**Hand-over after the visit: 10-inch FPV quadcopter**

The customer makes FPV aircraft and sells them ready built, through a catalogue and dealers, to pilots and small film crews. They want a long-range quadcopter that lifts a film camera or a parcel. Volume is 3,000 a year. It sits in the middle of the price range: buyers crash these, so spares must be cheap.

**What it must do**
- Carry 2.5 kg on top, besides the buyer's pack of up to 1.1 kg.
- Give 41 N of thrust at each rotor in bursts of 10 s.
- Hover steadily with the full load.
- Send video and take commands over 5 km of open country.
- Weigh at most 1.1 kg without pack and payload.
- Stay within 650 mm square with the propellers turning, and 180 mm high with the antenna on. That is the crews' landing box.
- Let the pilot set the camera from level to at least 30° up without taking the aircraft apart.

**What it must fit**
- Six-cell lithium packs, 22.2 V nominal and 25.2 V full, with XT90 plugs.
- 10-inch propellers with a 5 mm bore.
- FPV cameras 20 mm wide with M2 side screws.
- Flight boards on a 30.5 mm square, M3; video transmitters on a 20 mm square, M2.
- SMA video antennas.

**Where it works**
Dry days, up to 40 °C, from firm ground. Long grass should be kept off the boards. Pilots mend their own aircraft: one broken arm must be changed with hand tools and no soldering iron.

**Who makes it**
The customer has lathes, mills, routers, presses, printers, sheet-metal and welding bays, moulding for plastics and rubber, heat treatment, finishing and a circuit-board line. Suppliers cover castings, forgings, profiles, springs, cable sets and catalogue electronics.

## Design

## What 4.7 kg asks of each rotor

At the limits, the aircraft, pack and payload weigh 1.1 + 1.1 + 2.5 = 4.7 kg, or 46 N. Each rotor hovers at 11.5 N. Full thrust is 4 × 41 = 164 N, 3.6 times the weight. The arm must carry 41 N at its end, and the plates must hold its root against that.

## Placing rotors, pack and payload

| Choice | Taken | Alternative | Why it loses |
|---|---|---|---|
| Motor diagonal | 440 mm: neighbouring discs clear by 57 mm, and the covers by 13 mm in plan | 400 mm | The rear discs would sweep over the cover corners at x 110, y 23 |
| Frame | Four separate arms between two plates | One-piece cross | One broken arm scraps the cross and strips the aircraft |
| Load | On the top plate | Slung below | Needs legs taller than the payload |
| Arm material | Phenolic laminate | Aluminium | Four arms of 29 cm³ would weigh about 165 g more, breaking the mass limit |
| | | Carbon laminate | About six times stiffer, but dearer, conductive and a screen to the antennas |

The last choice costs the most. I take phenolic for cheap spares, insulation and clear radio paths, and carry its flexibility as the main risk.

## Arms that come off singly

Each arm is 15 mm wide and 7 mm thick. Its mitred root lies between a 3 mm clamp plate and a 3 mm bottom plate, held by three M3 screws. Taking the whole moment at the outer screw hole gives 41 × 163 / (11.8 × 7² / 6) = 69 MPa, against roughly 100 MPa for the laminate. The hole's edge sees about twice that, again at every burst, so the arm must be wider there and pass a fatigue test.

The motor leads pass over the ends of the bottom plate's lobes, into ducts that start 13 mm farther out. Notches for the leads would leave 5 mm of each lobe's 15 mm width, and treble the bending stress there.

Stiffness is poorer. Over the 151 mm beyond the plates, with E about 8 GPa, the end rises 41 × 151³ / (3 × 8,000 × 429) = 14 mm at full thrust, and nearly 4 mm in a hover.

## A motor for 41 N

I expect a three-bladed 10 × 5 propeller to need 15,700 rpm and 0.6 N m for 41 N. Direct drive suits that speed.

- **Current:** a 900 rpm/V winding gives 60 / (2π × 900) = 0.0106 N m/A, so 57 A. The stator stands 65 A briefly, or 0.69 N m.
- **Voltage:** 15,700 / 900 = 17.4 V, plus about 2 V in the winding, leaves 2.8 V of a 22.2 V pack for sag; whether a part-used pack holds that is to be tested.
- **Lasting torque:** 0.45 N m, against about 0.16 N m in a loaded hover.
- **Bearings:** two 6 × 12 × 4 bearings stand 16 mm apart between centres. The lower one pulls against a shoulder in the base.
- **Torque path:** the bell drives the propeller through its clamped face, so the shaft carries mainly tension and bending.

An O-ring, washer and screw preload the shaft from below. Removing that screw through the arm's 8 mm hole releases the rotor.

## Feeding and cooling the drives

Full thrust takes 4 × 0.6 × 1,644 rad/s = 3.9 kW, or 178 A at 22.2 V before losses. The controller allows 260 A for 10 s and 90 A lasting, with 60 A lasting and 70 A for 10 s on each channel.

The battery leads are 10 AWG and the motor leads 16 AWG. A 1,000 µF capacitor lies across the supply. There is no fuse, because a blown one would drop the aircraft.

The lower transistors press through soft pads onto a finned heat sink. It lies in the nose air, 0.2 mm above the bottom plate. I estimate a 20 W loss and a 70 K rise at 90 A.

## Camera, covers and antennas

Two aluminium cheeks stand between the plates and hold the camera through soft inserts. Lugs on the inserts stop the tilt at 0° and 35°. Both clamp screws are reached through notches in the front covers.

The covers slide down the standoffs and the top plate traps them, so they need no screws. Plain windows in the rear covers would let grass in through 580 mm² on each side. Five moulded bars therefore part each transmitter window into 3.5 mm slots, and a soft pull-out cap fills each USB window. The slots leave 300 mm² a side for air. The soft tail block carries the SMA socket. The 150 mm antenna leans back between the rear discs, with about 25 mm on each side. The receiver antenna crosses the tail low down.

## Materials and processes

Profiles that change in plan are routed, round metal pieces are turned, and 3,000 sets a year justify small moulds.

| Pieces | Material | Process and what it asks |
|---|---|---|
| Plates, arms | Phenolic laminate | Routed; rounded inside corners |
| Standoffs, motor bases, bells | 7075-T6 | Turned, bases and bells then milled; anodised |
| Camera cheeks | 7075-T6 | Milled flat; reliefs beside the tabs |
| Flux rings | S235 steel | Turned from tube, painted |
| Shafts | 420 stainless | Turned, hardened, ground |
| Side covers | ASA | Moulded; slides for the eyes |
| Camera inserts, tail, feet, USB caps | TPU | Moulded |
| Propellers, two hands | PA6-GF30 | Moulded |
| Heat sink | 6063-T6 | Extruded, sawn, drilled, anodised |
| Lead ducts | PVC | Extruded, sawn |
| Battery pads; thermal pads | EPDM; silicone | Die cut |
| Two circuit boards | FR4 | Etched and reflowed |

Stators, magnets, bearings, camera, radios, antennas, plug, straps and fasteners are bought.

## Building it and changing an arm

The plates and arms go together first, then the standoffs, ducts and motors. The heat sink follows, then the two boards on grommets, the transmitter, camera cage, tail and covers. The top plate closes the body; feet, USB caps and propellers come last. The battery leads have enough slack for the top plate to lift 35 mm and swing aside.

To change an arm:
1. Open the top plate, pull off that arm's foot and undo its stack nut.
2. Remove three frame screws and four motor screws.
3. Peel the lead duct off and slide the arm outward.

The motor stays on its leads, so nothing is unsoldered.

## Against the brief

| Target | Verdict |
|---|---|
| 2.5 kg payload and 1.1 kg pack | Thrust margin 3.6 by calculation; to be tested, and so is the hold of the long straps round both |
| 41 N a rotor for 10 s | To be tested, with plug and controller temperatures; the arms' outer holes and the bottom plate's lobes are in doubt |
| Steady loaded hover | To be tested; the likeliest failure, because of arm flex |
| 5 km radio link | To be tested; a payload may shade the antenna forwards |
| 1.1 kg empty | To be weighed; the pieces add up to about 1.05 kg (motors 0.47, arms and plates 0.26, propellers 0.06, the rest 0.26), too near the limit to call |
| 650 mm square, 180 mm high | Met: 565 mm and 161 mm |
| Camera 0 to 30° | Met: 0 to 35° |
| Stated packs and fittings | Met: 35 V capacitor, XT90, 5 mm propeller seat, 20 mm camera gap, 30.5 and 20 mm hole squares, SMA |
| 40 °C air | To be tested; the controller may reach 110 °C |
| Grass off the boards | To be tested; the window bars and USB caps cost some air, so the controller's temperature must be tested with them; the bottom plate's three vents, up to 26 by 10 mm, and the covers' openings over the arms have no bars and need them, as grass may come in there |
| Arm change without soldering | Met; pliers may have to hold the round standoff while its screw is undone |
| Middle price, cheap spares | Not costed; both need pricing before release |

Other weak spots:
- Screw heads hang only 2 mm above the ground, so rough ground will catch them.
- The feet stand on an 81 mm square; the aircraft rocks only 2 to 3° before the motor screws under an arm touch. Taller feet, set under the motors, must cure this and the low screw heads.
- Full thrust pulls on the O-ring, so the rotor may rise slightly; the thrust test must measure this.
- The arms pry at the ends of the bottom plate's lobes, which are only 10.8 mm wide across the nut holes and may crack there at full thrust: 41 × 207 / 56 = 152 N on a lobe's end gives 152 × 12 / (10.8 × 3² / 6) = 112 MPa. An arm could come loose in flight, so the plate must be thicker there, and no aircraft is sold before the lobes pass a load test.
- The 300 mm straps suit a pack about 40 mm high. A payload on the pack could fall on someone, so two 700 mm straps come with each aircraft, and take the short ones' place round both; they weigh about 16 g more. Each millimetre of height takes two of strap, so (700 − 300) / 2 = 200 mm of payload fits on such a pack, if it is no wider than the pack; larger loads need longer straps. A payload h mm high leaves an end of about 500 − 2h, to fold back on a loop of 120 + 2h. Below 95 mm some of the end hangs free and could reach a propeller, so the pilot must cut that off before flying. No aircraft is sold before the long straps' hold is tested.

If the hover test fails, the arms and plates can change to carbon laminate on the same outlines, with insulation and radio range checked again.

design.py (build123d, millimetres) builds the pieces and their assembly, and ends with product, the parts list, where each made piece names the folder of its shop programs. Its other words: bodies: what moves as one, the first standing still; joins: how the copies of a body hold; joints: a tree, each at 0 in the pose drawn; holds_by: the pair that keeps a setting, or hand, or load; stops: copies that meet at the end of a range; cables: drawn only; order: each copy with the way it comes from, and how far; show: about six seconds of the product at work; in_place: wound, tied or threaded where it sits; carries: the load of its use; yearly: how many are made in a year; spec: the ratings, loads, sizes and flows of such a product; drives: what moves each axis; tools: tool points with their payload; balances: it walks, flies, swims or balances. Part 1 of 2:

FILE: design.py
"""10-inch long-range FPV quadcopter. The nose points to -x, the aircraft's left side is -y."""
import functools
import math

from build123d import *


# ---- Layout
WHEELBASE = 440
MOTOR_R = WHEELBASE / 2
ARM_ANGLES = {"front left": 225, "front right": 135, "rear right": 45, "rear left": 315}
BLADE_ANGLES = {"front left": 51, "front right": 68, "rear right": 105, "rear left": 17}
CLOCKWISE = ("front left", "rear right")
CAP_HEAD_D, CAP_HEAD, SUNK_HEAD_D = 5.5, 3, 6.72
BUMPER_D, BUMPER_H, BUMPER_PRESS = (8.8, 7.8), 5, 0.4  # the aircraft stands on four feet, pushed over the heads of its arm screws
CLAMP_T, ARM_T, DECK_T, BAY, TOP_T, PAD_T = 3, 7, 3, 25, 2, 2
CLAMP_Z = BUMPER_H
ARM_Z = CLAMP_Z + CLAMP_T
DECK_Z = ARM_Z + ARM_T
BAY_Z = DECK_Z + DECK_T
TOP_Z = BAY_Z + BAY
ROOF_Z = TOP_Z + TOP_T
M2_CLEAR, M3_CLEAR, PRESS_NUT_HOLE = 2.2, 3.2, 4.2
PRESS_NUT_D, PRESS_NUT_H, PRESS_NUT_SHANK = 6, 1.5, 1.5
CORNER_R = 1.2  # routed corners

# ---- Frame
STANDOFF_D, STANDOFF_THREAD = 5, 9
NOSE_POST, MID_POST, TAIL_POST = (-101, 18), (34, 20), (105.5, 17)
FRONT_POST = (-MID_POST[0], MID_POST[1])
STACK_PITCH, STACK_SCREW_L = 30.5, 35  # standard flight stack, M3
ARM_HALF, ARM_ROOT, ARM_FLARE, CROTCH, ROOT_GAP = 7.5, 13, 56, 28, 0.3
ARM_SCREW_R, LOBE_R = 57, 69
ARM_TIP = [(-13, ARM_HALF), (-9, 11.5), (-4, 13.3), (3.5, 13.3), (7.5, 11.3), (16.5, 11), (20.5, 7), (25.5, 3.2)]  # from the motor's axis
TIP_HOLE_AT, TIP_HOLE_D, SHAFT_HOLE_D = 21.5, 2.2, 8
DECK_NOSE = [(-107, 6), (-112, 9.5), (-112, 12), (-110.2, 16.2), (-103.2, 21.2), (-97.7, 23.5), (-95, 23.5), (-91, 17.8), (-45, 17.8), (-40.2, 24.7)]
DECK_TAIL = [(40.2, 24.7), (44, 17.3), (74.5, 17.3), (81.5, 21.3), (111, 21.3)]
DECK_VENTS = [(-70, 26, 10), (0, 18, 12), (66, 12, 10)]  # x, length, width
TOP_OUTLINE = [(-102.5, 4.5), (-106, 9), (-106, 18.8), (-102.8, 21.8), (-98.7, 21.8), (-94.7, 17.9), (-61.3, 17.9), (-55.2, 25), (37.7, 25), (44.3, 17.4), (74.5, 17.4), (81.5, 21.4), (110, 21.4)]
TOP_VENTS = [(-3, 17, 8), (68, 17, 8)]  # x, length, width
TOP_WINDOWS = [[(-39, 7), (-36, 4.5), (-28.5, 4.5), (-25.5, 7.5), (-29, 11), (-34, 11)], [(18, 6.5), (21, 4), (28, 4), (31, 6.5), (28, 9), (21, 9)]]
TOP_SLITS = [[(-84.5, 5.3), (-82, 3.6), (-65.5, 3.6)], [(43.5, 3.2), (46.5, 5.2), (56, 5.2)]]
SLIT_W = 2.2
TOP_EDGE = 0.5  # on both faces: the straps pull round the lower edge
FRONT_PAD = [(-29, 12), (-29, 17), (-24, 22.5), (23, 22.5), (28, 17), (28, 10), (19, 10), (15, 13), (6, 13), (1, 9.5), (-9, 9.5), (-12.5, 13), (-26, 12.5)]
REAR_PAD = [(32, 12), (38, 17), (76, 17), (80, 20), (85, 20), (85, 7), (73, 7), (68, 10.5), (52, 10.5), (47, 7.5), (36, 7.5)]
PAD_CORNER = 1
DUCT_FROM, DUCT_L, DUCT_W, DUCT_H, DUCT_WALL = 82, 107, 12, 5, 0.8  # the motor leads come down to the arm between the bottom plate's lobe and the duct

# ---- Camera cage
PIVOT_X, PIVOT_Z, CAMERA_TILT, TILT_RANGE = -108.5, 31, 12, (0, 35)
CAMERA_W, CAMERA_H, CAMERA_FRONT, CAMERA_BACK, LENS_D, LENS_FRONT = 20, 19, 3, 9, 14, 10
CHEEK_T, CHEEK_Y, CAMERA_SCREW_L = 2.5, 12.5, 7
TAB_X, TAB_L, TAB_PLAY = -91, 8, 0.3
CHEEK_OUTLINE = [(-84, BAY_Z), (-84, TOP_Z), (-111, TOP_Z), (-118, 40), (-123, 27), (-112.5, BAY_Z)]
CHEEK_SLIT = (-118.3, 29.5, 6, 2.2, 72)  # x, z, length, width, angle
CHEEK_WINDOW = [(-99, 24), (-89, 24), (-89, 37), (-99, 37)]
INSERT_OUTLINE = [(-6, 5.5), (-6, -6.5), (-2.5, -6.5), (4.5, 0), (-1, 5.5)]  # about the pivot
INSERT_FLANGE, INSERT_RIM, INSERT_PROUD = CHEEK_Y - CHEEK_T / 2 - CAMERA_W / 2, 1.3, 0.5
INSERT_SLOT, INSERT_SPARE_HOLE, INSERT_LUG, INSERT_PRESS = (2, 145), (-3.2, -3.8), 1.6, 0.3

# ---- Side covers: plan lines (x, y) at several heights, and the outline (x, z) seen from the side
COVER_WALL, RECESS, COVER_INNER_Y = 1.5, 0.5, 14.2
FLANK = [(-84, 19.6), (-83, 20.4), (-78, 20.4), (-77, 19.6)]
CHIN = [(-113, 9), (-112.3, 17.3), (-104, 22.8), (-98, 25.2), (-94, 25.2), (-90, 19.6)]
BROW = [(-108.6, 9), (-107.7, 19.5), (-103.5, 23.5), (-100.5, 23.5), (-98, 23.5), (-94, 19.6)]
NARROW = [(-55.5, 19.6), (-52, 20.2), (-20, 20.2)]
WIDE = [(-62, 19.6), (-56, 26.7), (-20, 26.7)]
FRONT_ROWS = [(6, CHIN + FLANK + NARROW), (19, CHIN + FLANK + NARROW), (28, CHIN + FLANK + WIDE), (35, BROW + FLANK + WIDE), (54, BROW + FLANK + WIDE)]
FRONT_SIDE = [(-115, DECK_Z), (-52.5, DECK_Z), (-52.5, 20), (-46, 28.5), (-29, 28.5), (-29, ROOF_Z), (-115, ROOF_Z), (-115, 39.5), (-107.5, 37.5), (-102.5, 31.5), (-111, 25.5), (-115, 25.5)]
FRONT_RECESSES = [[(-58.5, 42), (-58.5, 29), (-53, 31)], [(-54.5, 43.5), (-39, 43.5), (-37, 33.5), (-46, 33.5)], [(-110, 23.5), (-110, 17), (-100, 17), (-100, 19)],
                  [(-97.3, 28.5), (-94.5, 28.5), (-94.5, 32), (-97.3, 32)], [(-87.5, 17), (-85, 17), (-85, 28.5), (-87.5, 28.5)]]
WAIST = [(38.5, 26.7), (45, 19.1), (74, 19.1), (81, 23.1), (118, 23.1)]
HOODS = [(-45, 26.7), (-31, 26.7), (-15, 34), (-6, 31), (6, 31), (15, 34), (31, 26.7)]
SHOULDER = [(-45, 26.7), (-17.5, 26.7), (-16.5, 26.7), (-6, 26.7), (6, 26.7), (16.5, 26.7), (17.5, 26.7)]
REAR_ROWS = [(6, HOODS + WAIST), (27, HOODS + WAIST), (34, SHOULDER + WAIST), (54, SHOULDER + WAIST)]
SEAM_X = -28.8
REAR_SIDE = [(SEAM_X, 28.3), (-32.5, 26.5), (-32.5, 24.5), (-16, 24.5), (-15.5, BAY_Z + 0.2), (15.5, BAY_Z + 0.2), (16, 24.5), (34, 24.5), (38, BAY_Z + 0.2), (45.5, BAY_Z + 0.2), (45.5, DECK_Z), (110, DECK_Z), (110, ROOF_Z),
             (78, ROOF_Z), (76.5, 40.5), (53.5, 40.5), (52, ROOF_Z), (13, ROOF_Z), (11.5, 40.5), (-21, 40.5), (-23, ROOF_Z), (SEAM_X, ROOF_Z)]
REAR_WINDOWS = [[(-5.5, 28.5), (12.5, 28.5), (12.5, 37.5), (-5.5, 37.5)],  # USB socket
                *([(x, 20), (x + 3.5, 20), (x + 3.5, aft), (x, fore)] for x, fore, aft in ((51, 31, 35.4), (56, 36, 36), (61, 36, 36), (66, 36, 36), (71, 35.2, 33), (76, 33, 33)))]  # video transmitter: slots between bars 1.5 wide
USB_LIP, USB_LIP_T, USB_PRESS = 1.2, 1, 0.15  # the caps in the USB windows
EYE_T, EYE_W, EYE_REACH, EYE_D = 2, 8.6, 4, STANDOFF_D + 0.5  # eyes round the standoffs
EYE_TOP, EYE_LOW = TOP_Z - EYE_T / 2, BAY_Z + EYE_T / 2
FRONT_EYES = [(NOSE_POST, EYE_TOP), (NOSE_POST, EYE_LOW), (FRONT_POST, EYE_TOP)]
REAR_EYES = [(FRONT_POST, EYE_TOP - EYE_T), (MID_POST, EYE_TOP), (MID_POST, 30), (TAIL_POST, EYE_TOP)]

# ---- Tail
TAIL_FRONT, TAIL_WALL, DRAFT = 110.3, 2.4, 0.6
SLEEVE_D, SLEEVE_H, SLEEVE_BORE = 8.8, BAY - EYE_T, (5.5, 5.05)
TAIL_PLAN = [(TAIL_FRONT, 19.2), (120, 19.2), (131, 15.5), (137, 8)]
TAIL_PROFILE = [(TAIL_FRONT, BAY_Z), (TAIL_FRONT, ROOF_Z), (122, ROOF_Z), (137, 42), (137, BAY_Z)]
TAIL_PANEL = (115, 34.5, 8, 15, 0.5)  # x, z, length, height, relief
TAIL_BEVEL, TAIL_SEAM = 2.5, (125, ROOF_Z - 1.1, 1)  # seam: x, z of its floor, width
SMA_AT, SMA_LEAN, SMA_HOLE, SMA_D, SMA_SEAT = (132.5, 0, 40), 41, 6.5, 6.35, 3  # SMA bulkhead, 1/4-36
SMA_HEX, SMA_HEX_H, SMA_POCKET, SMA_BOSS_W = 8, 2, 8.1, 14  # a pocket keeps the socket's hexagon from turning
ANTENNA_FROM, ANTENNA_L = 6, 150
DIPOLE_AT, DIPOLE_HALF, DIPOLE_D, DIPOLE_HOLE, BALUN_D = (116.5, -26, 22), 76, 1.6, 2.2, 4
PLUG_X, FLANGE_L, FLANGE_W, FLANGE_T, PLUG_SCREW_Y = 94, 14, 41, 3, 16.5
XT90_W, XT90_T, XT90_H, XT90_MOUTH, XT90_PITCH, XT90_PIN, XT90_KNURL = 21, 10.2, 15, 11, 10.9, 4.5, 0.1  # XT90 panel plug
CUP_D, CUP_L, CUP_NOTCH, CUP_LEAD_Z, BOOT_WALL, BOOT_STRETCH = 6.5, 7, 3.2, -4, 0.6, 0.2  # each lead lies across its solder cup, under a boot
XT90_Z = ROOF_Z + FLANGE_T - XT90_H
PLUG_CUTOUT = (XT90_T + 0.8, XT90_W + 0.8)
LEAD_SWING = 35  # the battery leads come to the cups this far off the middle line

# ---- Battery straps: middle lines (y, z) from the buckle's lower bar round to its upper bar
STRAP_W, STRAP_T, BUCKLE_WIRE, BUCKLE_SPAN = 20, 1.5, 2, 6
STRAP_UNDER_Z = TOP_Z - STRAP_T / 2
STRAP_SEWN, STRAP_TAIL = 1.5, 2.6  # the doubled end, and the hook-and-loop tail
STRAP_XS = (0, 65)
SEAM_W, SEAM_DEPTH, SEAM_INSET, CROSS_SEAM = 0.6, 0.3, 1.5, 0.25  # stitching; the cross seam's share of the way from the buckle to the plate
FRONT_STRAP = dict(buckle=(-30.5, 64), under=(-23, 25), near=[(-28.7, 46), (-30.3, 53)], far=[(36, 46), (42, 58), (39, 71), (27, 81), (11, 83), (-6, 80.5), (-20, 79), (-28.5, 74.5)])
REAR_STRAP = dict(buckle=(-31, 72), under=(-17, 18), near=[(-27.5, 48), (-30.8, 59)], far=[(29, 47), (35.5, 60), (32, 74), (19, 85), (2, 88), (-13, 86), (-24, 83.5), (-29.5, 80)])

# ---- Motor 3115, 900 rpm a volt: heights from its mounting face
MOTOR_D, MOTOR_H, MOTOR_PCD = 37.1, 32.1, 19  # four M3 on a 19 circle
BASE_D, BASE_T, BASE_STEP_D, BASE_SHOULDER_D = 26, 5, 15.6, 10.8
SCALLOP_AT, SCALLOP_R = 14.3, 5.5
STATOR_D, STATOR_H, STATOR_Z, STATOR_BORE, TEETH = 31, 15, 8.5, 14.5, 12
STATOR_TOP = STATOR_Z + STATOR_H
YOKE_D, TOOTH_W, SHOE_T, SLOT_OPENING, COIL_END = 19.2, 2.4, 0.9, 1.8, 2.5
BEARING_BORE, BEARING_D, BEARING_W, BEARING_SPLIT, BALL_PCD, BALL_D = 6, 12, 4, 8.2, 9, 1.6  # MR126ZZ
BEARING_ZS = (3.5, STATOR_TOP - BEARING_W)
BEARING_SEAT_D, JOURNAL_D = BEARING_D - 0.01, BEARING_BORE - 0.01  # the shaft slides in both bearings, so the bell lifts off once its screw is out
MAGNETS, MAGNET_T, MAGNET_ARC, AIR_GAP = 14, 1.2, 20, 0.25
COMB_W, COMB_H = 1.5, 1.5  # teeth on the bell's spigot space the magnets, with 0.1 of play
COMB_Z = STATOR_TOP - COMB_H
PUTTY_T, PUTTY_H, PUTTY_ARC = 1.2, 1.5, 45  # a usual dab, 0.8 g mm; each rotor is balanced to 0.2 g mm, grade G6.3
RING_BORE = STATOR_D + 2 * (AIR_GAP + MAGNET_T)
RING_Z, RING_H, RING_EDGE, GLUE_PLAY = 6.5, 19, 0.15, 0.04
BELL_RIM_Z, BELL_HUB_Z, BELL_BORE_D, SEAT_D = 27, 27.5, 32.2, 14
SPOKES, SPOKE_W, WINDOW_R, WINDOW_CORNER = 6, 2.2, (8, 16), 1.4
SHAFT_Z, SHAFT_TOP, COLLAR_D, SHAFT_D, SHAFT_PRESS, PROP_SEAT_D = 2.7, 49, 7.8, 5, 0.02, 4.96
THREAD_FROM, RELIEF_D, RELIEF_W, SHAFT_TAP = 39, 3.9, 1.5, 7  # M5 x 0.8 for the propeller nut, M3 underneath
WASHER_D, WASHER_T = 7.8, 0.8
LEAD_D, BATTERY_LEAD_D, CAPACITOR_LEAD_D, SLEEVE_FROM, SLEEVE_L = 3, 5.5, 1.8, 194, 9  # silicone wire, 16, 10 and 20 AWG

# ---- Propeller 10 x 5, three blades
PROP_D, PROP_PITCH, BLADES = 254, 127, 3
HUB_D, HUB_H, HUB_BORE, HUB_POCKET, EDGE_LAND = 16, 8, 5, (5.2, 2.4, 5.5), 0.5  # pockets: radius, diameter, depth
STALL_ANGLE = 31  # the root is set flatter than the pitch asks
# radius, leading edge, trailing edge, height of the leading edge, thickness
BLADE_ROWS = [(5, 4.8, -4.2, 6.1, 3.6), (13, 6, -5.2, 7, 3.7), (25, 8, -7.7, 8.1, 3.3), (40, 9.4, -9.5, 8.4, 3), (57, 10, -9.3, 7.6, 2.7), (76, 9.4, -7.8, 6.5, 2.3),
              (95, 7.7, -6.3, 5.5, 1.9), (111, 5.1, -5, 4.6, 1.5), (121, 2.9, -4.1, 3.9, 1.2), (PROP_D / 2, 0.3, -3, 3.4, 1)]
AEROFOIL = [(0.06, 0.5), (0.16, 0.84), (0.33, 1), (0.55, 0.86), (0.78, 0.48)]  # share of the chord, share of the thickness

# ---- Electronics
BOARD_T, BOARD_W, BOARD_R, GROMMET_HOLE = 1.6, 37, 3, 4
ESC_L, FET_H = 42.7, 1
GROMMET_D, GROMMET_FLANGE = 5.5, 2.7  # 3 before the nuts squeeze it
GROMMET_H = 2 * GROMMET_FLANGE + BOARD_T
SINK_Z, SINK_EAR, SINK_WALL = BAY_Z + PRESS_NUT_H, 1.5, 1  # the heat sink's ears lie on the press nuts, under the grommets
FINS, FIN_PITCH, FIN_CLEAR = 11, 2.3, 0.2
THERMAL_L, THERMAL_YS, THERMAL_T, THERMAL_SQUEEZE = 34, (7, 12), 1, 0.2  # one pad under each row of transistors
STACK_Z = SINK_Z + SINK_EAR
ESC_Z = STACK_Z + GROMMET_FLANGE
FC_Z = ESC_Z + GROMMET_H
THERMAL_Z = ESC_Z - FET_H - THERMAL_T + THERMAL_SQUEEZE
PHASE_XS, PHASE_Y, PHASE_HOLE = (2, 6, 10), 16.3, 2.2
BATTERY_PAD, BATTERY_HOLE, CAPACITOR_PAD, CAPACITOR_HOLE = (20.7, 7.6), 4.6, (21.5, 13), 1.3
HARNESS_Y, CAMERA_SOCKET_Y, VIDEO_SOCKET_Y, RADIO_SOCKET_Y, USB_X, BUZZER_SOCKET_X = 4, -7, -5.5, 5, 3.5, -6
SOCKET_MID = 1.5  # JST SH: height of the wires above the board
CAPACITOR_D, CAPACITOR_L, CAPACITOR_X, CAPACITOR_PITCH, CAPACITOR_LEG = 12.5, 20, 27, 5, 1
CAPACITOR_Z = BAY_Z + CAPACITOR_D / 2
TIE_X, TIE_W, TIE_T, TIE_SLOT = 39, 2.5, 1, (5, 2.2)  # a cable tie holds the capacitor to the bottom plate
VTX_X, VTX_L, VTX_W, VTX_H, VTX_PITCH, VTX_SPACER = 66, 37, 25, 6.5, 20, 2  # M2 on a 20 square
VTX_Z = BAY_Z + VTX_SPACER
RECEIVER_AT, RECEIVER_W, RECEIVER_H = (98, 6), 12, 3
BUZZER_AT, BUZZER_D, BUZZER_H = (-48, 8), 12, 7.5

FOOT = (Align.CENTER, Align.CENTER, Align.MIN)
HEAD = (Align.CENTER, Align.CENTER, Align.MAX)


def on_arm(angle, along, across=0.0):
    """A point of the arm that points at this angle, in the aircraft's x and y."""
    c, s = math.cos(math.radians(angle)), math.sin(math.radians(angle))
    return (along * c - across * s, along * s + across * c)


def both_sides(*points):
    return [(x, side * y) for x, y in points for side in (-1, 1)]


def whole(half):
    """A closed outline from its half on +y."""
    return [*((x, -y) for x, y in half), *reversed(half)]


STACK_POINTS = both_sides((-STACK_PITCH / 2, STACK_PITCH / 2), (STACK_PITCH / 2, STACK_PITCH / 2))
ARM_SCREW_POINTS = [on_arm(a, ARM_SCREW_R) for a in ARM_ANGLES.values()]
MID_POSTS, END_POSTS = both_sides(FRONT_POST, MID_POST), both_sides(NOSE_POST, TAIL_POST)
VTX_POINTS = both_sides((VTX_X - VTX_PITCH / 2, VTX_PITCH / 2), (VTX_X + VTX_PITCH / 2, VTX_PITCH / 2))
PLUG_SCREW_POINTS = both_sides((PLUG_X, PLUG_SCREW_Y))
THERMAL_PAD = whole([(way * THERMAL_L / 2, (THERMAL_YS[1] - THERMAL_YS[0]) / 2) for way in (-1, 1)])
MOTOR_SCREW_POINTS = [on_arm(45 + 90 * k, MOTOR_PCD / 2) for k in range(4)]


def outline(points, radius=0.0):
    """A polygon, with its corners rounded."""
    with BuildSketch(mode=Mode.PRIVATE) as sketch:
        area = sum(a[0] * b[1] - a[1] * b[0] for a, b in zip(points, [*points[1:], points[0]]))
        Polygon(*(points if area > 0 else points[::-1]), align=None)
        if radius:
            fillet(sketch.vertices(), radius)
    return sketch.sketch


def vent(x, length, width):
    """A long hexagon on the middle line."""
    tip, side = length / 2, (length - width) / 2
    return outline([(x - tip, 0), (x - side, -width / 2), (x + side, -width / 2), (x + tip, 0), (x + side, width / 2), (x - side, width / 2)], CORNER_R)


def lobe(angle):
    """The end of a plate's lobe over one arm, from its left edge to its right."""
    half = [(ARM_FLARE, ARM_HALF), (LOBE_R, ARM_HALF)]
    return [on_arm(angle, u, v) for u, v in [*half, *((u, -v) for u, v in reversed(half))]]


def tab_slots():
    with BuildSketch(mode=Mode.PRIVATE) as slots:
        with Locations(*both_sides((TAB_X, CHEEK_Y))):
            SlotCenterToCenter(TAB_L - 1, CHEEK_T + TAB_PLAY)
    return slots.sketch


# ---------------------------------------------------------------- frame
def make_arm():
    crotch = CROTCH / math.sqrt(2)
    half = [(ARM_ROOT, ARM_ROOT - ROOT_GAP), (crotch, crotch - ROOT_GAP), (ARM_FLARE, ARM_HALF), *((MOTOR_R + u, v) for u, v in ARM_TIP)]  # the root is mitred to clear its neighbours
    with BuildPart() as arm:
        with BuildSketch():
            add(outline(whole(half), 2))
        extrude(amount=ARM_T)
        with Locations((STACK_PITCH / math.sqrt(2), 0), on_arm(-45, *MID_POST), (ARM_SCREW_R, 0), *((MOTOR_R + u, v) for u, v in MOTOR_SCREW_POINTS)):
            Hole(M3_CLEAR / 2)
        with Locations((MOTOR_R, 0)):
            Hole(SHAFT_HOLE_D / 2)
        with Locations((MOTOR_R + TIP_HOLE_AT, 0)):
            Hole(TIP_HOLE_D / 2)
    return arm.part


def make_clamp_plate():
    with BuildPart() as plate:
        with BuildSketch():
            add(outline([p for a in (315, 225, 135, 45) for p in (*lobe(a), on_arm(a - 45, CROTCH))], 2))
            add(vent(*DECK_VENTS[1]), mode=Mode.SUBTRACT)
        extrude(amount=CLAMP_T)
        with Locations(*STACK_POINTS, *MID_POSTS, *ARM_SCREW_POINTS):
            Hole(M3_CLEAR / 2)
    return plate.part


def make_bottom_plate():
    with BuildPart() as plate:
        with BuildSketch():
            add(outline(whole([*DECK_NOSE, *lobe(135), (0, CROTCH), *lobe(45), *DECK_TAIL]), CORNER_R))
            for sizes in DECK_VENTS:
                add(vent(*sizes), mode=Mode.SUBTRACT)
            add(tab_slots(), mode=Mode.SUBTRACT)
            with Locations(*both_sides((TIE_X, (CAPACITOR_D + TIE_SLOT[1]) / 2))):
                SlotOverall(*TIE_SLOT, mode=Mode.SUBTRACT)
        extrude(amount=DECK_T)
        with Locations(*MID_POSTS, *END_POSTS):
            Hole(M3_CLEAR / 2)
        with Locations(*STACK_POINTS, *ARM_SCREW_POINTS):
            Hole(PRESS_NUT_HOLE / 2)
        with Locations(*VTX_POINTS):
            Hole(M2_CLEAR / 2)
    return plate.part


def make_top_plate():
    with BuildPart() as plate:
        with BuildSketch():
            add(outline(whole(TOP_OUTLINE), 1.5))
            for sizes in TOP_VENTS:
                add(vent(*sizes), mode=Mode.SUBTRACT)
            for side in (-1, 1):
                for window in TOP_WINDOWS:
                    add(outline([(x, side * y) for x, y in window], CORNER_R), mode=Mode.SUBTRACT)
                for slit in TOP_SLITS:
                    with BuildLine(mode=Mode.PRIVATE) as middle:
                        FilletPolyline(*((x, side * y) for x, y in slit), radius=3)
                    SlotArc(middle.wire(), SLIT_W, mode=Mode.SUBTRACT)
            add(tab_slots(), mode=Mode.SUBTRACT)
            with Locations((PLUG_X, 0)):
                RectangleRounded(*PLUG_CUTOUT, CORNER_R, mode=Mode.SUBTRACT)
        extrude(amount=TOP_T)
        chamfer([edge for face in plate.faces().filter_by(Plane.XY) for edge in face.outer_wire().edges()], TOP_EDGE)
        with Locations(*MID_POSTS, *END_POSTS):
            Hole(M3_CLEAR / 2)
        with Locations(*PLUG_SCREW_POINTS):
            Hole(PRESS_NUT_HOLE / 2)
    return plate.part


def make_standoff():
    with BuildPart() as standoff:
        Cylinder(STANDOFF_D / 2, BAY, align=FOOT)
        chamfer(standoff.edges().filter_by(GeomType.CIRCLE), 0.3)
        Hole(2.5 / 2)
        with Locations((0, 0, 0), (0, 0, BAY - STANDOFF_THREAD)):
            Cylinder(3 / 2, STANDOFF_THREAD, align=FOOT, mode=Mode.SUBTRACT)  # M3 at both ends
    return standoff.part


def make_foot():
    with BuildPart() as foot:
        Cone(BUMPER_D[1] / 2, BUMPER_D[0] / 2, BUMPER_H, align=HEAD)
        fillet(foot.edges().group_by(Axis.Z)[0], 0.8)
        Hole((CAP_HEAD_D - BUMPER_PRESS) / 2, CAP_HEAD + 0.3)
        fillet(foot.edges().filter_by(GeomType.CIRCLE).filter_by_position(Axis.Z, -CAP_HEAD - 0.4, -CAP_HEAD), 0.4)
        chamfer(foot.edges().filter_by(GeomType.CIRCLE).group_by(Axis.Z)[-1].sort_by(SortBy.RADIUS)[0], 0.3)
    return foot.part


def pad(points):
    with BuildPart() as sheet:
        with BuildSketch():
            add(outline(points, PAD_CORNER))
        extrude(amount=PAD_T)
    return sheet.part


def make_front_pad():
    return pad(FRONT_PAD)


def make_rear_pad():
    return pad(REAR_PAD)


def make_lead_duct():
    with BuildPart() as duct:
        with BuildSketch(Plane.YZ) as section:
            Rectangle(DUCT_W, DUCT_H, align=(Align.CENTER, Align.MIN))
            fillet(section.vertices().group_by(Axis.Y)[-1], 1.5)
            with Locations((0, DUCT_H / 2)):
                RectangleRounded(DUCT_W - 2 * DUCT_WALL, DUCT_H - 2 * DUCT_WALL, 0.5, mode=Mode.SUBTRACT)
        extrude(amount=DUCT_L)
    return duct.part


# ---------------------------------------------------------------- camera cage
def make_camera_cheek():
    """Drawn flat: its y is the aircraft's z."""
    with BuildPart() as cheek:
        with BuildSketch():
            add(outline(CHEEK_OUTLINE, 1.5))
            with Locations((TAB_X, (DECK_Z + 0.2 + ROOF_Z) / 2)):
                Rectangle(TAB_L, ROOF_Z - DECK_Z - 0.2)
            with Locations(*((TAB_X + side * (TAB_L / 2 + 1.1), z) for side in (-1, 1) for z in (BAY_Z, TOP_Z))):
                Circle(1.1, mode=Mode.SUBTRACT)  # reliefs, so that the shoulders seat
            with Locations((PIVOT_X, PIVOT_Z)):
                add(outline(INSERT_OUTLINE, 2), mode=Mode.SUBTRACT)
            add(outline(CHEEK_WINDOW, 2), mode=Mode.SUBTRACT)
            x, z, length, width, angle = CHEEK_SLIT
            with Locations((x, z)):
                SlotOverall(length, width, rotation=angle, mode=Mode.SUBTRACT)
        extrude(amount=CHEEK_T)
    return cheek.part


def camera_insert(side):
    """The flange lies against the camera, the boss stands in the cheek's window; side -1 is the right one."""
    with BuildPart() as insert:
        with BuildSketch():
            add(outline(INSERT_OUTLINE, 2))
            offset(amount=INSERT_RIM)
        extrude(amount=INSERT_FLANGE)
        with BuildSketch(Plane.XY.offset(INSERT_FLANGE)):
            add(outline(INSERT_OUTLINE, 2))
            offset(amount=INSERT_PRESS / 2)
        extrude(amount=CHEEK_T + INSERT_PROUD)
        with BuildSketch():  # the camera's front meets this lug at both ends of its tilt
            low, high = (180 - a for a in TILT_RANGE)
            apex = on_arm((low + high) / 2, CAMERA_FRONT / math.cos(math.radians(low - high) / 2))
            add(outline([apex, on_arm(low, CAMERA_FRONT, -5.5), (-6, 5.5), (-6.5, -1), on_arm(high, CAMERA_FRONT, 5)]))
        extrude(amount=-INSERT_LUG)
        with BuildSketch():
            length, angle = INSERT_SLOT
            with Locations(on_arm(angle, length / 2)):
                SlotCenterToCenter(length, M2_CLEAR, rotation=angle)
            with Locations(INSERT_SPARE_HOLE):
                Circle(M2_CLEAR / 2)
        extrude(amount=INSERT_FLANGE + CHEEK_T + INSERT_PROUD, both=True, mode=Mode.SUBTRACT)
        if side < 0:
            mirror(about=Plane.XZ, mode=Mode.REPLACE)
    return insert.part


def make_left_insert():
    return camera_insert(1)


def make_right_insert():
    return camera_insert(-1)


def make_camera():
    """Looks along -x; the origin is on the line of its two M2 side holes."""
    with BuildPart() as camera:
        with BuildSketch(Plane.XZ):
            add(outline(whole([(-CAMERA_FRONT, CAMERA_H / 2 - 1.5), (1.5 - CAMERA_FRONT, CAMERA_H / 2), (CAMERA_BACK - 1.5, CAMERA_H / 2), (CAMERA_BACK, CAMERA_H / 2 - 1.5)])))
        extrude(amount=CAMERA_W / 2, both=True)
        with BuildSketch():
            add(outline([(-CAMERA_FRONT, 0), (-CAMERA_FRONT, 8), (-4.5, 8), (-4.5, 6), (-6, 6), (-6, LENS_D / 2), (0.6 - LENS_FRONT, LENS_D / 2), (-LENS_FRONT, LENS_D / 2 - 0.6), (-LENS_FRONT, 4.5), (1.2 - LENS_FRONT, 3), (1.2 - LENS_FRONT, 0)]))
        revolve(axis=Axis.X)
        with Locations(Plane.XZ.offset(CAMERA_W / 2), Plane.ZX.offset(CAMERA_W / 2)):
            Cylinder(1, 4.5, align=HEAD, mode=Mode.SUBTRACT)
    return camera.part


def make_camera_lens():
    with BuildPart() as lens:
        with BuildSketch():
            with BuildLine():
                Polyline((0.1 - LENS_FRONT, 0), (1.2 - LENS_FRONT, 0), (1.2 - LENS_FRONT, 3))
                RadiusArc((1.2 - LENS_FRONT, 3), (0.1 - LENS_FRONT, 0), -4.7)
            make_face()
        revolve(axis=Axis.X)
    return lens.part


# ---------------------------------------------------------------- side covers
def inset(line, by):
    """A plan line moved inward, toward the middle of the aircraft, with mitred corners."""
    normals = [Vector(b[1] - a[1], a[0] - b[0]).normalized() for a, b in zip(line, line[1:])]
    mitres = [(p + q) / (1 + p.dot(q)) for p, q in zip([normals[0], *normals], [*normals, normals[-1]])]
    return [(x + by * m.X, y + by * m.Y) for (x, y), m in zip(line, mitres)]


def faceted(rows, by=0.0):
    """All that lies inside a cover's facets, or inside a surface that far under them."""
    lines = [(z, inset(line, by)) for z, line in rows]
    return Solid.make_loft([Wire.make_polygon([(x, y, z) for x, y in [*line, (line[-1][0], by), (line[0][0], by)]]) for z, line in lines], ruled=True)


def side_view(points, radius=0.0):
    """An outline (x, z) drawn out across the right half of the aircraft."""
    return Solid.extrude(Plane.ZX.offset(COVER_INNER_Y) * outline([(z, x) for x, z in points], radius).face(), (0, 30, 0))


def cover_skin(rows, recesses=()):
    with BuildPart(mode=Mode.PRIVATE) as skin:
        add(faceted(rows))
        for recess in recesses:
            add(side_view(recess, 0.5) - faceted(rows, RECESS), mode=Mode.SUBTRACT)
    return skin.part


def under_seam():
    """The front cover's room, where the rear cover's first eye reaches under it."""
    (x, y), z = REAR_EYES[0]
    return Solid.make_box(SEAM_X - x + EYE_W / 2 + 0.4, 8, EYE_T, Plane(origin=(x - EYE_W / 2 - 0.4, y + EYE_REACH + 0.6, z - EYE_T / 2)))


def side_cover(rows, side_outline, eyes, windows=(), recesses=(), left=False):
    with BuildPart(mode=Mode.PRIVATE) as lugs:
        for eye in eyes:
            (x, y), z = eye
            stretch = EYE_W if eye == REAR_EYES[0] else 0
            with BuildSketch(Plane.ZX.offset(y + 8)):
                with Locations((z, x + stretch / 2)):
                    Rectangle(EYE_T, EYE_W + stretch + 0.6)
            with BuildSketch(Plane.ZX.offset(y - EYE_REACH)):
                with Locations((z, x)):
                    Rectangle(EYE_T - 0.3, EYE_W)
            loft()
        add(under_seam(), mode=Mode.SUBTRACT)
    with BuildPart() as cover:
        add(cover_skin(rows, recesses))
        add(side_view(side_outline), mode=Mode.INTERSECT)
        add(faceted(rows, COVER_WALL), mode=Mode.SUBTRACT)
        add(lugs.part & faceted(rows, COVER_WALL - 0.3))
        for window in windows:
            add(side_view(window, 1), mode=Mode.SUBTRACT)
        with Locations(*((x, y, z) for (x, y), z in eyes)):
            Cylinder(EYE_D / 2, EYE_T + 0.2, mode=Mode.SUBTRACT)
        if left:
            mirror(about=Plane.XZ, mode=Mode.REPLACE)
    return cover.part


def make_right_front_cover():
    return side_cover(FRONT_ROWS, FRONT_SIDE, FRONT_EYES, recesses=FRONT_RECESSES)


def make_left_front_cover():
    return side_cover(FRONT_ROWS, FRONT_SIDE, FRONT_EYES, recesses=FRONT_RECESSES, left=True)


def make_right_rear_cover():
    return side_cover(REAR_ROWS, REAR_SIDE, REAR_EYES, windows=REAR_WINDOWS)


def make_left_rear_cover():
    return side_cover(REAR_ROWS, REAR_SIDE, REAR_EYES, windows=REAR_WINDOWS, left=True)


def usb_opening(by):
    """The USB window drawn out across the cover, with its edges moved outward."""
    (fore, low), (aft, high) = REAR_WINDOWS[0][0], REAR_WINDOWS[0][2]
    return side_view([(fore - by, low - by), (aft + by, low - by), (aft + by, high + by), (fore - by, high + by)], 1 + by)


def usb_cap(left=False):
    """Fills the USB window; its lip lies on the cover's facets, and a fingernail under it pulls the cap out."""
    with BuildPart() as cap:
        add(faceted(REAR_ROWS, -USB_LIP_T))
        add(usb_opening(USB_LIP), mode=Mode.INTERSECT)
        add(faceted(REAR_ROWS, COVER_WALL), mode=Mode.SUBTRACT)
        add(faceted(REAR_ROWS) - usb_opening(USB_PRESS), mode=Mode.SUBTRACT)
        if left:
            mirror(about=Plane.XZ, mode=Mode.REPLACE)
    return cap.part


def make_right_usb_cap():
    return usb_cap()


def make_left_usb_cap():
    return usb_cap(left=True)


# ---------------------------------------------------------------- tail
SMA_PLACE = Location(SMA_AT, (0, SMA_LEAN, 0))


def tail_shape(wall=0.0, seat=0.0):
    """The tail's outside, or the room under its walls."""
    with BuildPart(mode=Mode.PRIVATE) as shape:
        with BuildSketch(Plane.XY.offset(BAY_Z)):
            add(outline(whole(inset([*TAIL_PLAN, (TAIL_PLAN[-1][0], 0)], wall)[:-1])))
        extrude(amount=ROOF_Z - BAY_Z, taper=DRAFT)
        with BuildSketch(Plane.XZ):
            add(outline([(x, z - wall) for x, z in TAIL_PROFILE]))
        extrude(amount=25, both=True, mode=Mode.INTERSECT)
        for side in (-1, 1):
            split(bisect_by=Plane((0, side * (TAIL_PLAN[0][1] - TAIL_BEVEL), ROOF_Z), z_dir=(0, side, 1)).offset(-wall), keep=Keep.BOTTOM)
        split(bisect_by=Plane(SMA_PLACE).offset(-seat), keep=Keep.BOTTOM)  # the antenna socket's seat
    return shape.part


def tail_room():
    """The room in the tail. A boss behind the socket's seat holds the pocket, whose rear walls stand upright so that the core draws out."""
    seat, hexagon = Plane(SMA_PLACE).offset(-SMA_SEAT), [on_arm(60 * k, SMA_POCKET / math.sqrt(3)) for k in range(6)]
    stretch = SMA_HEX_H * math.tan(math.radians(SMA_LEAN))
    with BuildPart(mode=Mode.PRIVATE) as boss:
        with BuildSketch(seat):
            Rectangle(30, SMA_BOSS_W)
        extrude(amount=-SMA_HEX_H)
        with BuildSketch(seat):
            add(outline(hexagon))
        with BuildSketch(seat.offset(-SMA_HEX_H)):
            add(outline([(x + stretch * (x > 0), y) for x, y in hexagon]))
        loft(ruled=True, mode=Mode.SUBTRACT)
    return tail_shape(TAIL_WALL, SMA_SEAT) - boss.part


def make_tail_block():
    side = TAIL_PLAN[0][1]
    with BuildPart() as block:
        add(tail_shape())
        x, z, length, height, relief = TAIL_PANEL
        with BuildSketch(Plane.XZ) as panel:
            with Locations((x, z)):
                Rectangle(length, height)
            fillet(panel.vertices().group_by(Axis.X)[-1].sort_by(Axis.Y)[0], 4)
        extrude(amount=side + relief, both=True)
        x, z, width = TAIL_SEAM
        with BuildSketch(Plane.XZ):
            with Locations((x, z)):
                Rectangle(width, 2, align=(Align.CENTER, Align.MIN))
        extrude(amount=side, both=True, mode=Mode.SUBTRACT)
        add(tail_room(), mode=Mode.SUBTRACT)
        with BuildSketch(Plane.XY.offset(BAY_Z)):
            with Locations(*both_sides(TAIL_POST)):
                Circle(SLEEVE_D / 2)
            with Locations(*both_sides((TAIL_FRONT - 1, side - TAIL_WALL / 2))):
                Rectangle(4, TAIL_WALL - 0.4)
        extrude(amount=SLEEVE_H, taper=DRAFT)
        with Locations(*((x, y, BAY_Z) for x, y in both_sides(TAIL_POST))):
            Cone(SLEEVE_BORE[0] / 2, SLEEVE_BORE[1] / 2, SLEEVE_H, align=FOOT, mode=Mode.SUBTRACT)
        with Locations(SMA_PLACE):
            Cylinder(SMA_HOLE / 2, 2 * SMA_SEAT + 1, mode=Mode.SUBTRACT)
        with Locations((DIPOLE_AT[0], 0, DIPOLE_AT[2])):
            Cylinder(BALUN_D / 2, 25, rotation=(90, 0, 0), align=FOOT, mode=Mode.SUBTRACT)  # the receiver's antenna passes across
            Cylinder(DIPOLE_HOLE / 2, 25, rotation=(-90, 0, 0), align=FOOT, mode=Mode.SUBTRACT)
    return block.part


def make_battery_plug():
    """Its flange lies on the top plate, so the two screws take the pull of unplugging."""
    with BuildPart() as plug:
        with BuildSketch():
            RectangleRounded(XT90_T, XT90_W, 1.2)
        extrude(amount=XT90_H)
        with BuildSketch(Plane.XY.offset(XT90_H)):
            RectangleRounded(FLANGE_L, FLANGE_W, 2)
        extrude(amount=-FLANGE_T)
        with BuildSketch(Plane.XY.offset(XT90_H)):
            t, w = XT90_T / 2 - 1, XT90_W / 2 - 1
            add(outline([(-t, w), (t, w), (t, 2.5 - w), (t - 2.5, -w), (2.5 - t, -w), (-t, 2.5 - w)], 0.6))  # two bevels key the pack's plug; on an XT90 the bevelled end is minus, the square end plus
        extrude(amount=-XT90_MOUTH, mode=Mode.SUBTRACT)
        with Locations(*both_sides((0, XT90_PITCH / 2))):
            Hole((XT90_PIN - XT90_KNURL) / 2)
        with Locations(*((0, y, XT90_H) for _, y in PLUG_SCREW_POINTS)):
            CounterSinkHole(M3_CLEAR / 2, SUNK_HEAD_D / 2, counter_sink_angle=90)
    return plug.part


def make_plug_pin():
    """The lead comes along -x."""
    with BuildPart() as pin:
        Cylinder(XT90_PIN / 2, XT90_H - 1, align=FOOT)
        fillet(pin.edges().group_by(Axis.Z)[-1], 1)
        Cylinder(CUP_D / 2, CUP_L, align=HEAD)
        with BuildSketch(Plane.YZ.offset(CUP_D / 4)):
            with Locations((0, CUP_LEAD_Z - CUP_L / 2)):
                SlotCenterToCenter(CUP_L, CUP_NOTCH, rotation=90)
        extrude(amount=-CUP_D, mode=Mode.SUBTRACT)
    return pin.part


def make_plug_boot():
    """Threaded on the lead, and pulled over the soldered cup."""
    with BuildPart() as boot:
        for wall, mode in ((BOOT_WALL, Mode.ADD), (0, Mode.SUBTRACT)):
            Cylinder((CUP_D - BOOT_STRETCH) / 2 + wall, CUP_L + wall, align=HEAD, mode=mode)
            with BuildSketch(Plane.YZ):
                with Locations((0, CUP_LEAD_Z)):
                    Circle(BATTERY_LEAD_D / 2 + 0.1 + wall)
            extrude(amount=-CUP_D / 2 - 2, mode=mode)
    return boot.part


def make_antenna_socket():
    """SMA bulkhead jack; the origin is on the outside of the wall that it passes."""
    with BuildPart() as socket:
        with BuildSketch(Plane.XY.offset(-SMA_SEAT)):
            RegularPolygon(SMA_HEX / 2, 6, major_radius=False)
        extrude(amount=-SMA_HEX_H)
        with Locations((0, 0, -SMA_SEAT)):
            Cylinder(SMA_D / 2, SMA_SEAT + ANTENNA_FROM + 4, align=FOOT)
            Cylinder(1.8, 4, align=HEAD)
    return socket.part


def make_antenna_nut():
    with BuildPart() as nut:
        with BuildSketch():
            RegularPolygon(4, 6, major_radius=False)
            Circle(SMA_D / 2, mode=Mode.SUBTRACT)
        extrude(amount=2)
    return nut.part


def make_antenna_plug():
    with BuildPart() as plug:
        with BuildSketch():
            RegularPolygon(4, 6, major_radius=False)
        extrude(amount=8)
        with BuildSketch(Plane.XZ):
            add(outline([(0, 0), (3.9, 0), (4.7, 0.8), (4.7, 7.2), (3.9, 8), (0, 8)]))
        revolve(axis=Axis.Z, mode=Mode.INTERSECT)
        Cylinder(SMA_D / 2, 4, align=FOOT, mode=Mode.SUBTRACT)
    return plug.part


def make_video_antenna():
    top = ANTENNA_L
    with BuildPart() as antenna:
        with BuildSketch(Plane.XZ):
            add(outline([(0, 8), (2.9, 8), (2.9, 19), (2.4, 20), (2.4, 25), (1.9, 26), (1.9, top - 20), (3, top - 19), (3.2, top - 15), (5.8, top - 14.5), (6.8, top - 13), (6.5, top - 1.5), (5.3, top), (0, top)]))
        revolve(axis=Axis.Z)
    return antenna.part


def make_receiver_antenna():
    """A dipole along y, with its balun in the middle and a sleeve on the outer tip."""
    with BuildPart() as antenna:
        with BuildSketch():
            rod, neck, wall = DIPOLE_D / 2, BALUN_D / 2, -DIPOLE_AT[1] - TAIL_PLAN[0][1]
            add(outline([(0, -DIPOLE_HALF), (1.2, -DIPOLE_HALF), (1.7, 1 - DIPOLE_HALF), (1.5, 12 - DIPOLE_HALF), (rod, 13 - DIPOLE_HALF), (rod, -8), (2.2, -5), (3.2, -2), (3.2, wall), (neck, wall),
                         (neck, wall + TAIL_WALL + 0.1), (neck + 0.4, wall + TAIL_WALL + 0.1), (rod, 15), (rod, DIPOLE_HALF), (0, DIPOLE_HALF)]))  # a barb behind the tail's wall
        revolve(axis=Axis.Y)
    return antenna.part


# ---------------------------------------------------------------- battery straps
def beside(line, by, start=0.0, end=1.0):
    """A curve that runs beside a stretch of a line; positive is outward."""
    marks = [start + (end - start) * k / 20 for k in range(21)]
    ends = [line % t * math.copysign(1, end - start) for t in (start, end)]
    return Edge.make_spline([line @ t + (line % t).cross(Vector(0, 0, 1)) * by for t in marks], ends, scale=False)


def band(line, start, end, extra):
    """Webbing along a line, with a second layer outside it from start to end."""
    half = STRAP_T / 2
    stretches = [(half, 0, start), (half + extra, start, end), (half, end, 1), (-half, 1, 0)]
    curves = [beside(line, *stretch) for stretch in stretches if stretch[1] != stretch[2]]
    face = Face(Wire([*curves, *(Edge.make_line(a @ 1, b @ 0) for a, b in zip(curves, [*curves[1:], curves[0]]))]))
    return face if face.normal_at().Z > 0 else -face


def seam(line, start, end, extra):
    """The furrow that a row of stitches draws into the outer layer."""
    face = STRAP_T / 2 + extra
    curves = [beside(line, face + SEAM_DEPTH, start, end), beside(line, face - SEAM_DEPTH, end, start)]
    furrow = Face(Wire([*curves, *(Edge.make_line(a @ 1, b @ 0) for a, b in zip(curves, curves[::-1]))]))
    return furrow if furrow.normal_at().Z > 0 else -furrow


def strap(buckle, under, near, far):
    """Sewn to the buckle's lower bar, led under the top plate and round the battery's place, and folded back over the upper bar."""
    bars = [(buckle[0], buckle[1] + way * BUCKLE_SPAN / 2) for way in (-1, 1)]
    rise = Edge.make_spline([Vector(p) for p in (bars[0], *near[::-1], (under[0], STRAP_UNDER_Z))], [Vector(0, -1), Vector(1, 0)], scale=False)
    loop = Edge.make_spline([Vector(p) for p in ((under[1], STRAP_UNDER_Z), *far, bars[1])], [Vector(1, 0), Vector(0, -1)], scale=False)
    with BuildPart() as webbing:
        with BuildSketch(Plane.YZ):
            add(band(rise, 0, 0.55, STRAP_SEWN))
            add(band(loop, 0.17, 1, STRAP_TAIL))
            with Locations((under[0], STRAP_UNDER_Z)):
                Rectangle(under[1] - under[0], STRAP_T, align=(Align.MIN, Align.CENTER))
            with Locations(*bars):
                Circle(BUCKLE_WIRE / 2 + STRAP_T + 0.2)
                Circle(BUCKLE_WIRE / 2, mode=Mode.SUBTRACT)
        extrude(amount=STRAP_W / 2, both=True)
        with BuildSketch(*(Plane.YZ.offset(side * (STRAP_W / 2 - SEAM_INSET)) for side in (-1, 1))):
            add(seam(rise, 0.12, 0.52, STRAP_SEWN))
            add(seam(loop, 0.19, 0.97, STRAP_TAIL))
        extrude(amount=SEAM_W / 2, both=True, mode=Mode.SUBTRACT)
        with BuildSketch(Plane.YZ):
            with Locations(beside(rise, STRAP_T / 2 + STRAP_SEWN, CROSS_SEAM, 0.5) @ 0):
                Circle(SEAM_W * 0.75)
        extrude(amount=STRAP_W / 2 - SEAM_INSET - SEAM_W, both=True, mode=Mode.SUBTRACT)
    return webbing.part


def make_front_strap():
    return strap(**FRONT_STRAP)


def make_rear_strap():
    return strap(**REAR_STRAP)


def make_buckle():
    with BuildPart() as buckle:
        with BuildSketch(Plane.XZ, mode=Mode.PRIVATE) as ring:
            SlotCenterToCenter(STRAP_W + 0.2, BUCKLE_SPAN)
        with BuildSketch(Plane.YZ):
            with Locations((0, BUCKLE_SPAN / 2)):
                Circle(BUCKLE_WIRE / 2)
        sweep(path=ring.sketch.wire())
    return buckle.part


# ---------------------------------------------------------------- motor
def make_motor_base():
    bore, shoulder, tube = BEARING_SEAT_D / 2, BASE_SHOULDER_D / 2, (STATOR_BORE - GLUE_PLAY) / 2
    low, high = BEARING_ZS[0] + BEARING_W, BEARING_ZS[1]
    with BuildPart() as base:
        with BuildSketch(Plane.XZ):
            add(outline([(bore + 0.3, 0), (BASE_D / 2 - 0.3, 0), (BASE_D / 2, 0.3), (BASE_D / 2, BASE_T - 0.3), (BASE_D / 2 - 0.3, BASE_T), (BASE_STEP_D / 2, BASE_T), (BASE_STEP_D / 2, STATOR_Z), (tube, STATOR_Z), (tube, STATOR_TOP - 0.3),
                         (tube - 0.3, STATOR_TOP), (bore + 0.3, STATOR_TOP), (bore, STATOR_TOP - 0.3), (bore, high), (shoulder, high), (shoulder, low), (bore, low), (bore, 0.3)]))
        revolve(axis=Axis.Z)
        with PolarLocations(SCALLOP_AT, 4):
            Cylinder(SCALLOP_R, BASE_T, align=FOOT, mode=Mode.SUBTRACT)  # cooling air, and the way out for the leads
        with Locations(*MOTOR_SCREW_POINTS):
            Hole(3 / 2)  # M3
    return base.part


def make_stator_core():
    with BuildPart() as core:
        with BuildSketch():
            Circle(STATOR_D / 2)
            Circle(STATOR_D / 2 - SHOE_T, mode=Mode.SUBTRACT)
            with PolarLocations(STATOR_D / 2, TEETH, 180 / TEETH):
                Rectangle(4, SLOT_OPENING, mode=Mode.SUBTRACT)
            with PolarLocations(STATOR_D / 4, TEETH):
                Rectangle(STATOR_D / 2 - SHOE_T, TOOTH_W)
            Circle(YOKE_D / 2)
            Circle(STATOR_BORE / 2, mode=Mode.SUBTRACT)
        extrude(amount=STATOR_H)
    return core.part


def make_stator_winding():
    with BuildPart(mode=Mode.PRIVATE) as coil:
        for radius, width, ends in ((YOKE_D / 2 + 0.2, 4.6, COIL_END - 0.6), (STATOR_D / 2 - SHOE_T - 0.5, 6.6, COIL_END)):
            with BuildSketch(Plane.YZ.offset(radius)):
                with Locations((0, STATOR_H / 2)):
                    RectangleRounded(width, STATOR_H + 2 * ends, 2)
        loft()
        Box(STATOR_D, TOOTH_W, STATOR_H, align=FOOT, mode=Mode.SUBTRACT)
    with BuildPart() as winding:
        with BuildSketch(Plane.XY.offset(-1.5)):
            Circle(YOKE_D / 2 + 0.8)
            Circle(YOKE_D / 2 - 0.4, mode=Mode.SUBTRACT)
        extrude(amount=1)  # the links from coil to coil
        with PolarLocations(0, TEETH):
            add(coil.part)
    return winding.part


def make_magnet():
    with BuildPart() as magnet:
        with BuildSketch(Plane.XZ):
            with Locations((STATOR_D / 2 + AIR_GAP, 0)):
                Rectangle(MAGNET_T - GLUE_PLAY / 2, STATOR_H, align=(Align.MIN, Align.MIN))
        revolve(axis=Axis.Z, revolution_arc=MAGNET_ARC)
    return magnet.part

def make_balancing_putty():
    """Pressed into the ring's skirt, under the magnets, where the balancing machine asks for it."""
    with BuildPart() as putty:
        with BuildSketch(Plane.XZ):
            with Locations((RING_BORE / 2, STATOR_Z)):
                Rectangle(PUTTY_T, PUTTY_H, align=(Align.MAX, Align.MAX))
        revolve(axis=Axis.Z, revolution_arc=PUTTY_ARC)
    return putty.part


def make_flux_ring():
    with BuildPart() as ring:
        Cylinder(MOTOR_D / 2, RING_H, align=FOOT)
        Hole(RING_BORE / 2)
        chamfer(ring.edges().filter_by(GeomType.CIRCLE).group_by(Axis.Z)[-1], RING_EDGE)
    return ring.part


BELL_TOP = [(SEAT_D / 2, MOTOR_H), (MOTOR_D / 2 - 0.5, BELL_RIM_Z + 0.4), (MOTOR_D / 2, BELL_RIM_Z - 0.1)]
BELL_UNDERSIDE = [(BELL_BORE_D / 2, COMB_Z), (BELL_BORE_D / 2, STATOR_TOP + 2.8), (WINDOW_R[0] + 1, BELL_HUB_Z)]


def bell_window():
    """One of the openings between the spokes."""
    with BuildSketch(mode=Mode.PRIVATE) as window:
        Circle(WINDOW_R[1])
        Circle(WINDOW_R[0], mode=Mode.SUBTRACT)
        apex = SPOKE_W / 2 / math.sin(math.pi / SPOKES)
        add(outline([(apex, 0), *((apex + x, y) for x, y in (on_arm(way * 180 / SPOKES, MOTOR_D) for way in (-1, 1)))]), mode=Mode.INTERSECT)
        fillet(window.vertices(), WINDOW_CORNER)
    return window.sketch


def make_bell():
    spigot, rim = (RING_BORE - GLUE_PLAY) / 2, RING_Z + RING_H
    with BuildPart() as bell:
        with BuildSketch(Plane.XZ):
            add(outline([(SHAFT_D / 2, MOTOR_H), *BELL_TOP, (MOTOR_D / 2, rim), (spigot, rim), (spigot, COMB_Z + 0.3), (spigot - 0.3, COMB_Z), *BELL_UNDERSIDE, (SHAFT_D / 2 + 0.3, BELL_HUB_Z), (SHAFT_D / 2, BELL_HUB_Z + 0.3)]))
        revolve(axis=Axis.Z)
        with BuildSketch():
            with PolarLocations(0, SPOKES):
                add(bell_window())
        extrude(amount=MOTOR_H, mode=Mode.SUBTRACT)
        with BuildSketch(Plane.XY.offset(COMB_Z)):
            Circle(MOTOR_D / 2)
            with PolarLocations(spigot, MAGNETS):
                Rectangle(4, COMB_W, mode=Mode.SUBTRACT)
        extrude(amount=COMB_H, mode=Mode.SUBTRACT)
    return bell.part


def make_motor_shaft():
    journal, seat, prop, relief = JOURNAL_D / 2, (SHAFT_D + SHAFT_PRESS) / 2, PROP_SEAT_D / 2, THREAD_FROM - RELIEF_W
    with BuildPart() as shaft:
        with BuildSketch(Plane.XZ):
            add(outline([(0, SHAFT_Z), (journal - 0.3, SHAFT_Z), (journal, SHAFT_Z + 0.3), (journal, STATOR_TOP),
                         (COLLAR_D / 2, STATOR_TOP), (COLLAR_D / 2, BELL_HUB_Z), (seat, BELL_HUB_Z), (seat, MOTOR_H), (prop, MOTOR_H), (prop, relief),
                         (RELIEF_D / 2, relief), (RELIEF_D / 2, THREAD_FROM), (SHAFT_D / 2, THREAD_FROM), (SHAFT_D / 2, SHAFT_TOP - 0.6), (SHAFT_D / 2 - 0.6, SHAFT_TOP), (0, SHAFT_TOP)]))
        revolve(axis=Axis.Z)
        with Locations((0, 0, SHAFT_Z)):
            Cylinder(3 / 2, SHAFT_TAP, align=FOOT, mode=Mode.SUBTRACT)  # M3
            Cylinder(2.5 / 2, SHAFT_TAP + 2, align=FOOT, mode=Mode.SUBTRACT)
    return shaft.part


def tube(bore, outside, height, edge=0.0):
    with BuildPart() as ring:
        Cylinder(outside / 2, height, align=FOOT)
        Hole(bore / 2)
        if edge:
            chamfer(ring.edges().filter_by(GeomType.CIRCLE), edge)
    return ring.part


def make_bearing_inner_ring():
    with BuildPart() as ring:
        add(tube(BEARING_BORE, BEARING_SPLIT, BEARING_W, 0.2))
        with Locations((0, 0, BEARING_W / 2)):
            Torus(BALL_PCD / 2, BALL_D / 2)
    return ring.part


def make_bearing_outer_ring():
    with BuildPart() as ring:
        add(tube(BEARING_SPLIT + 0.1, BEARING_D, BEARING_W, 0.2))
        with Locations((0, 0, BEARING_W / 2)):
            Torus(BALL_PCD / 2, BALL_D / 2 + 0.03, mode=Mode.SUBTRACT)  # the raceway
    return ring.part


def make_thrust_washer():
    return tube(M3_CLEAR, WASHER_D, WASHER_T)


def make_o_ring():
    with BuildPart() as ring:
        Torus(3.5, 0.5)
    return ring.part


def make_lead_sleeve():
    """Shrunk round the three motor leads."""
    with BuildPart() as sleeve:
        with BuildSketch(Plane.YZ):
            with Locations((0, DUCT_H / 2)):
                SlotOverall(3 * LEAD_D + 2, DUCT_H)
                SlotOverall(3 * LEAD_D + 0.6, DUCT_H - 1.4, mode=Mode.SUBTRACT)
        extrude(amount=SLEEVE_L)
    return sleeve.part


# ---------------------------------------------------------------- propeller
def blade_stations(radius, lead, trail, height, thick):
    """Points (y, z) of one section's back and face, from the leading edge to the trailing edge."""
    slope = min(PROP_PITCH / (2 * math.pi * radius), math.tan(math.radians(STALL_ANGLE)))
    chord = [(lead + (trail - lead) * s, height - slope * (lead - trail) * s, t * (thick - EDGE_LAND)) for s, t in [(0, 0), *AEROFOIL, (1, 0)]]
    return [(y, z + EDGE_LAND / 2 + 0.85 * t) for y, z, t in chord], [(y, z - EDGE_LAND / 2 - 0.15 * t) for y, z, t in chord]


def blade_section(row):
    back, face = ([Vector(row[0], y, z) for y, z in side] for side in blade_stations(*row))
    marks = [0, *(s for s, _ in AEROFOIL), 1]
    return Wire([Edge.make_spline(back, parameters=marks), Edge.make_line(back[-1], face[-1]), Edge.make_spline(face, parameters=marks), Edge.make_line(face[0], back[0])])


@functools.cache
def blade():
    return Solid.make_loft([blade_section(row) for row in BLADE_ROWS])


def propeller(clockwise):
    with BuildPart() as prop:
        with BuildSketch(Plane.XZ):
            add(outline([(0, 0), (HUB_D / 2 - 0.1, 0), (HUB_D / 2, HUB_H / 2), (HUB_D / 2 - 0.1, HUB_H), (0, HUB_H)]))
        revolve(axis=Axis.Z)
        with PolarLocations(0, BLADES):
            add(blade())
        Hole(HUB_BORE / 2)
        radius, size, depth = HUB_POCKET
        with PolarLocations(radius, 2 * BLADES, 30):
            Cone(size / 2, size / 2 - 0.1, depth, align=FOOT, mode=Mode.SUBTRACT)
        if clockwise:
            mirror(about=Plane.XZ, mode=Mode.REPLACE)
    return prop.part


def make_clockwise_propeller():
    return propeller(True)


def make_anticlockwise_propeller():
    return propeller(False)


def make_propeller_nut():
    """Flanged nylon-insert nut M5, DIN 6926."""
    with BuildPart() as nut:
        with BuildSketch():
            RegularPolygon(4, 6, major_radius=False)
        extrude(amount=4.8)
        with BuildSketch(Plane.XZ):
            add(outline([(0, 0), (5.9, 0), (5.9, 1), (3.9, 1.9), (3.9, 6.3), (3.2, 7), (0, 7)]))
        revolve(axis=Axis.Z)
        Hole(SHAFT_D / 2)
    return nut.part


# ---------------------------------------------------------------- electronics
def board(length=BOARD_W):
    with BuildPart() as pcb:
        with BuildSketch():
            with Locations(((length - BOARD_W) / 2, 0)):
                RectangleRounded(length, BOARD_W, BOARD_R)
        extrude(amount=BOARD_T)
        with Locations(*STACK_POINTS):
            Hole(GROMMET_HOLE / 2)
    return pcb.part


def make_speed_controller():
    with BuildPart() as pcb:
        add(board(ESC_L))
        with Locations(*both_sides(*((way * x, PHASE_Y) for x in PHASE_XS for way in (-1, 1)))):
            Hole(PHASE_HOLE / 2)
        with Locations(*both_sides(BATTERY_PAD)):
            Hole(BATTERY_HOLE / 2)
        with Locations(*both_sides(CAPACITOR_PAD)):
            Hole(CAPACITOR_HOLE / 2)
    return pcb.part
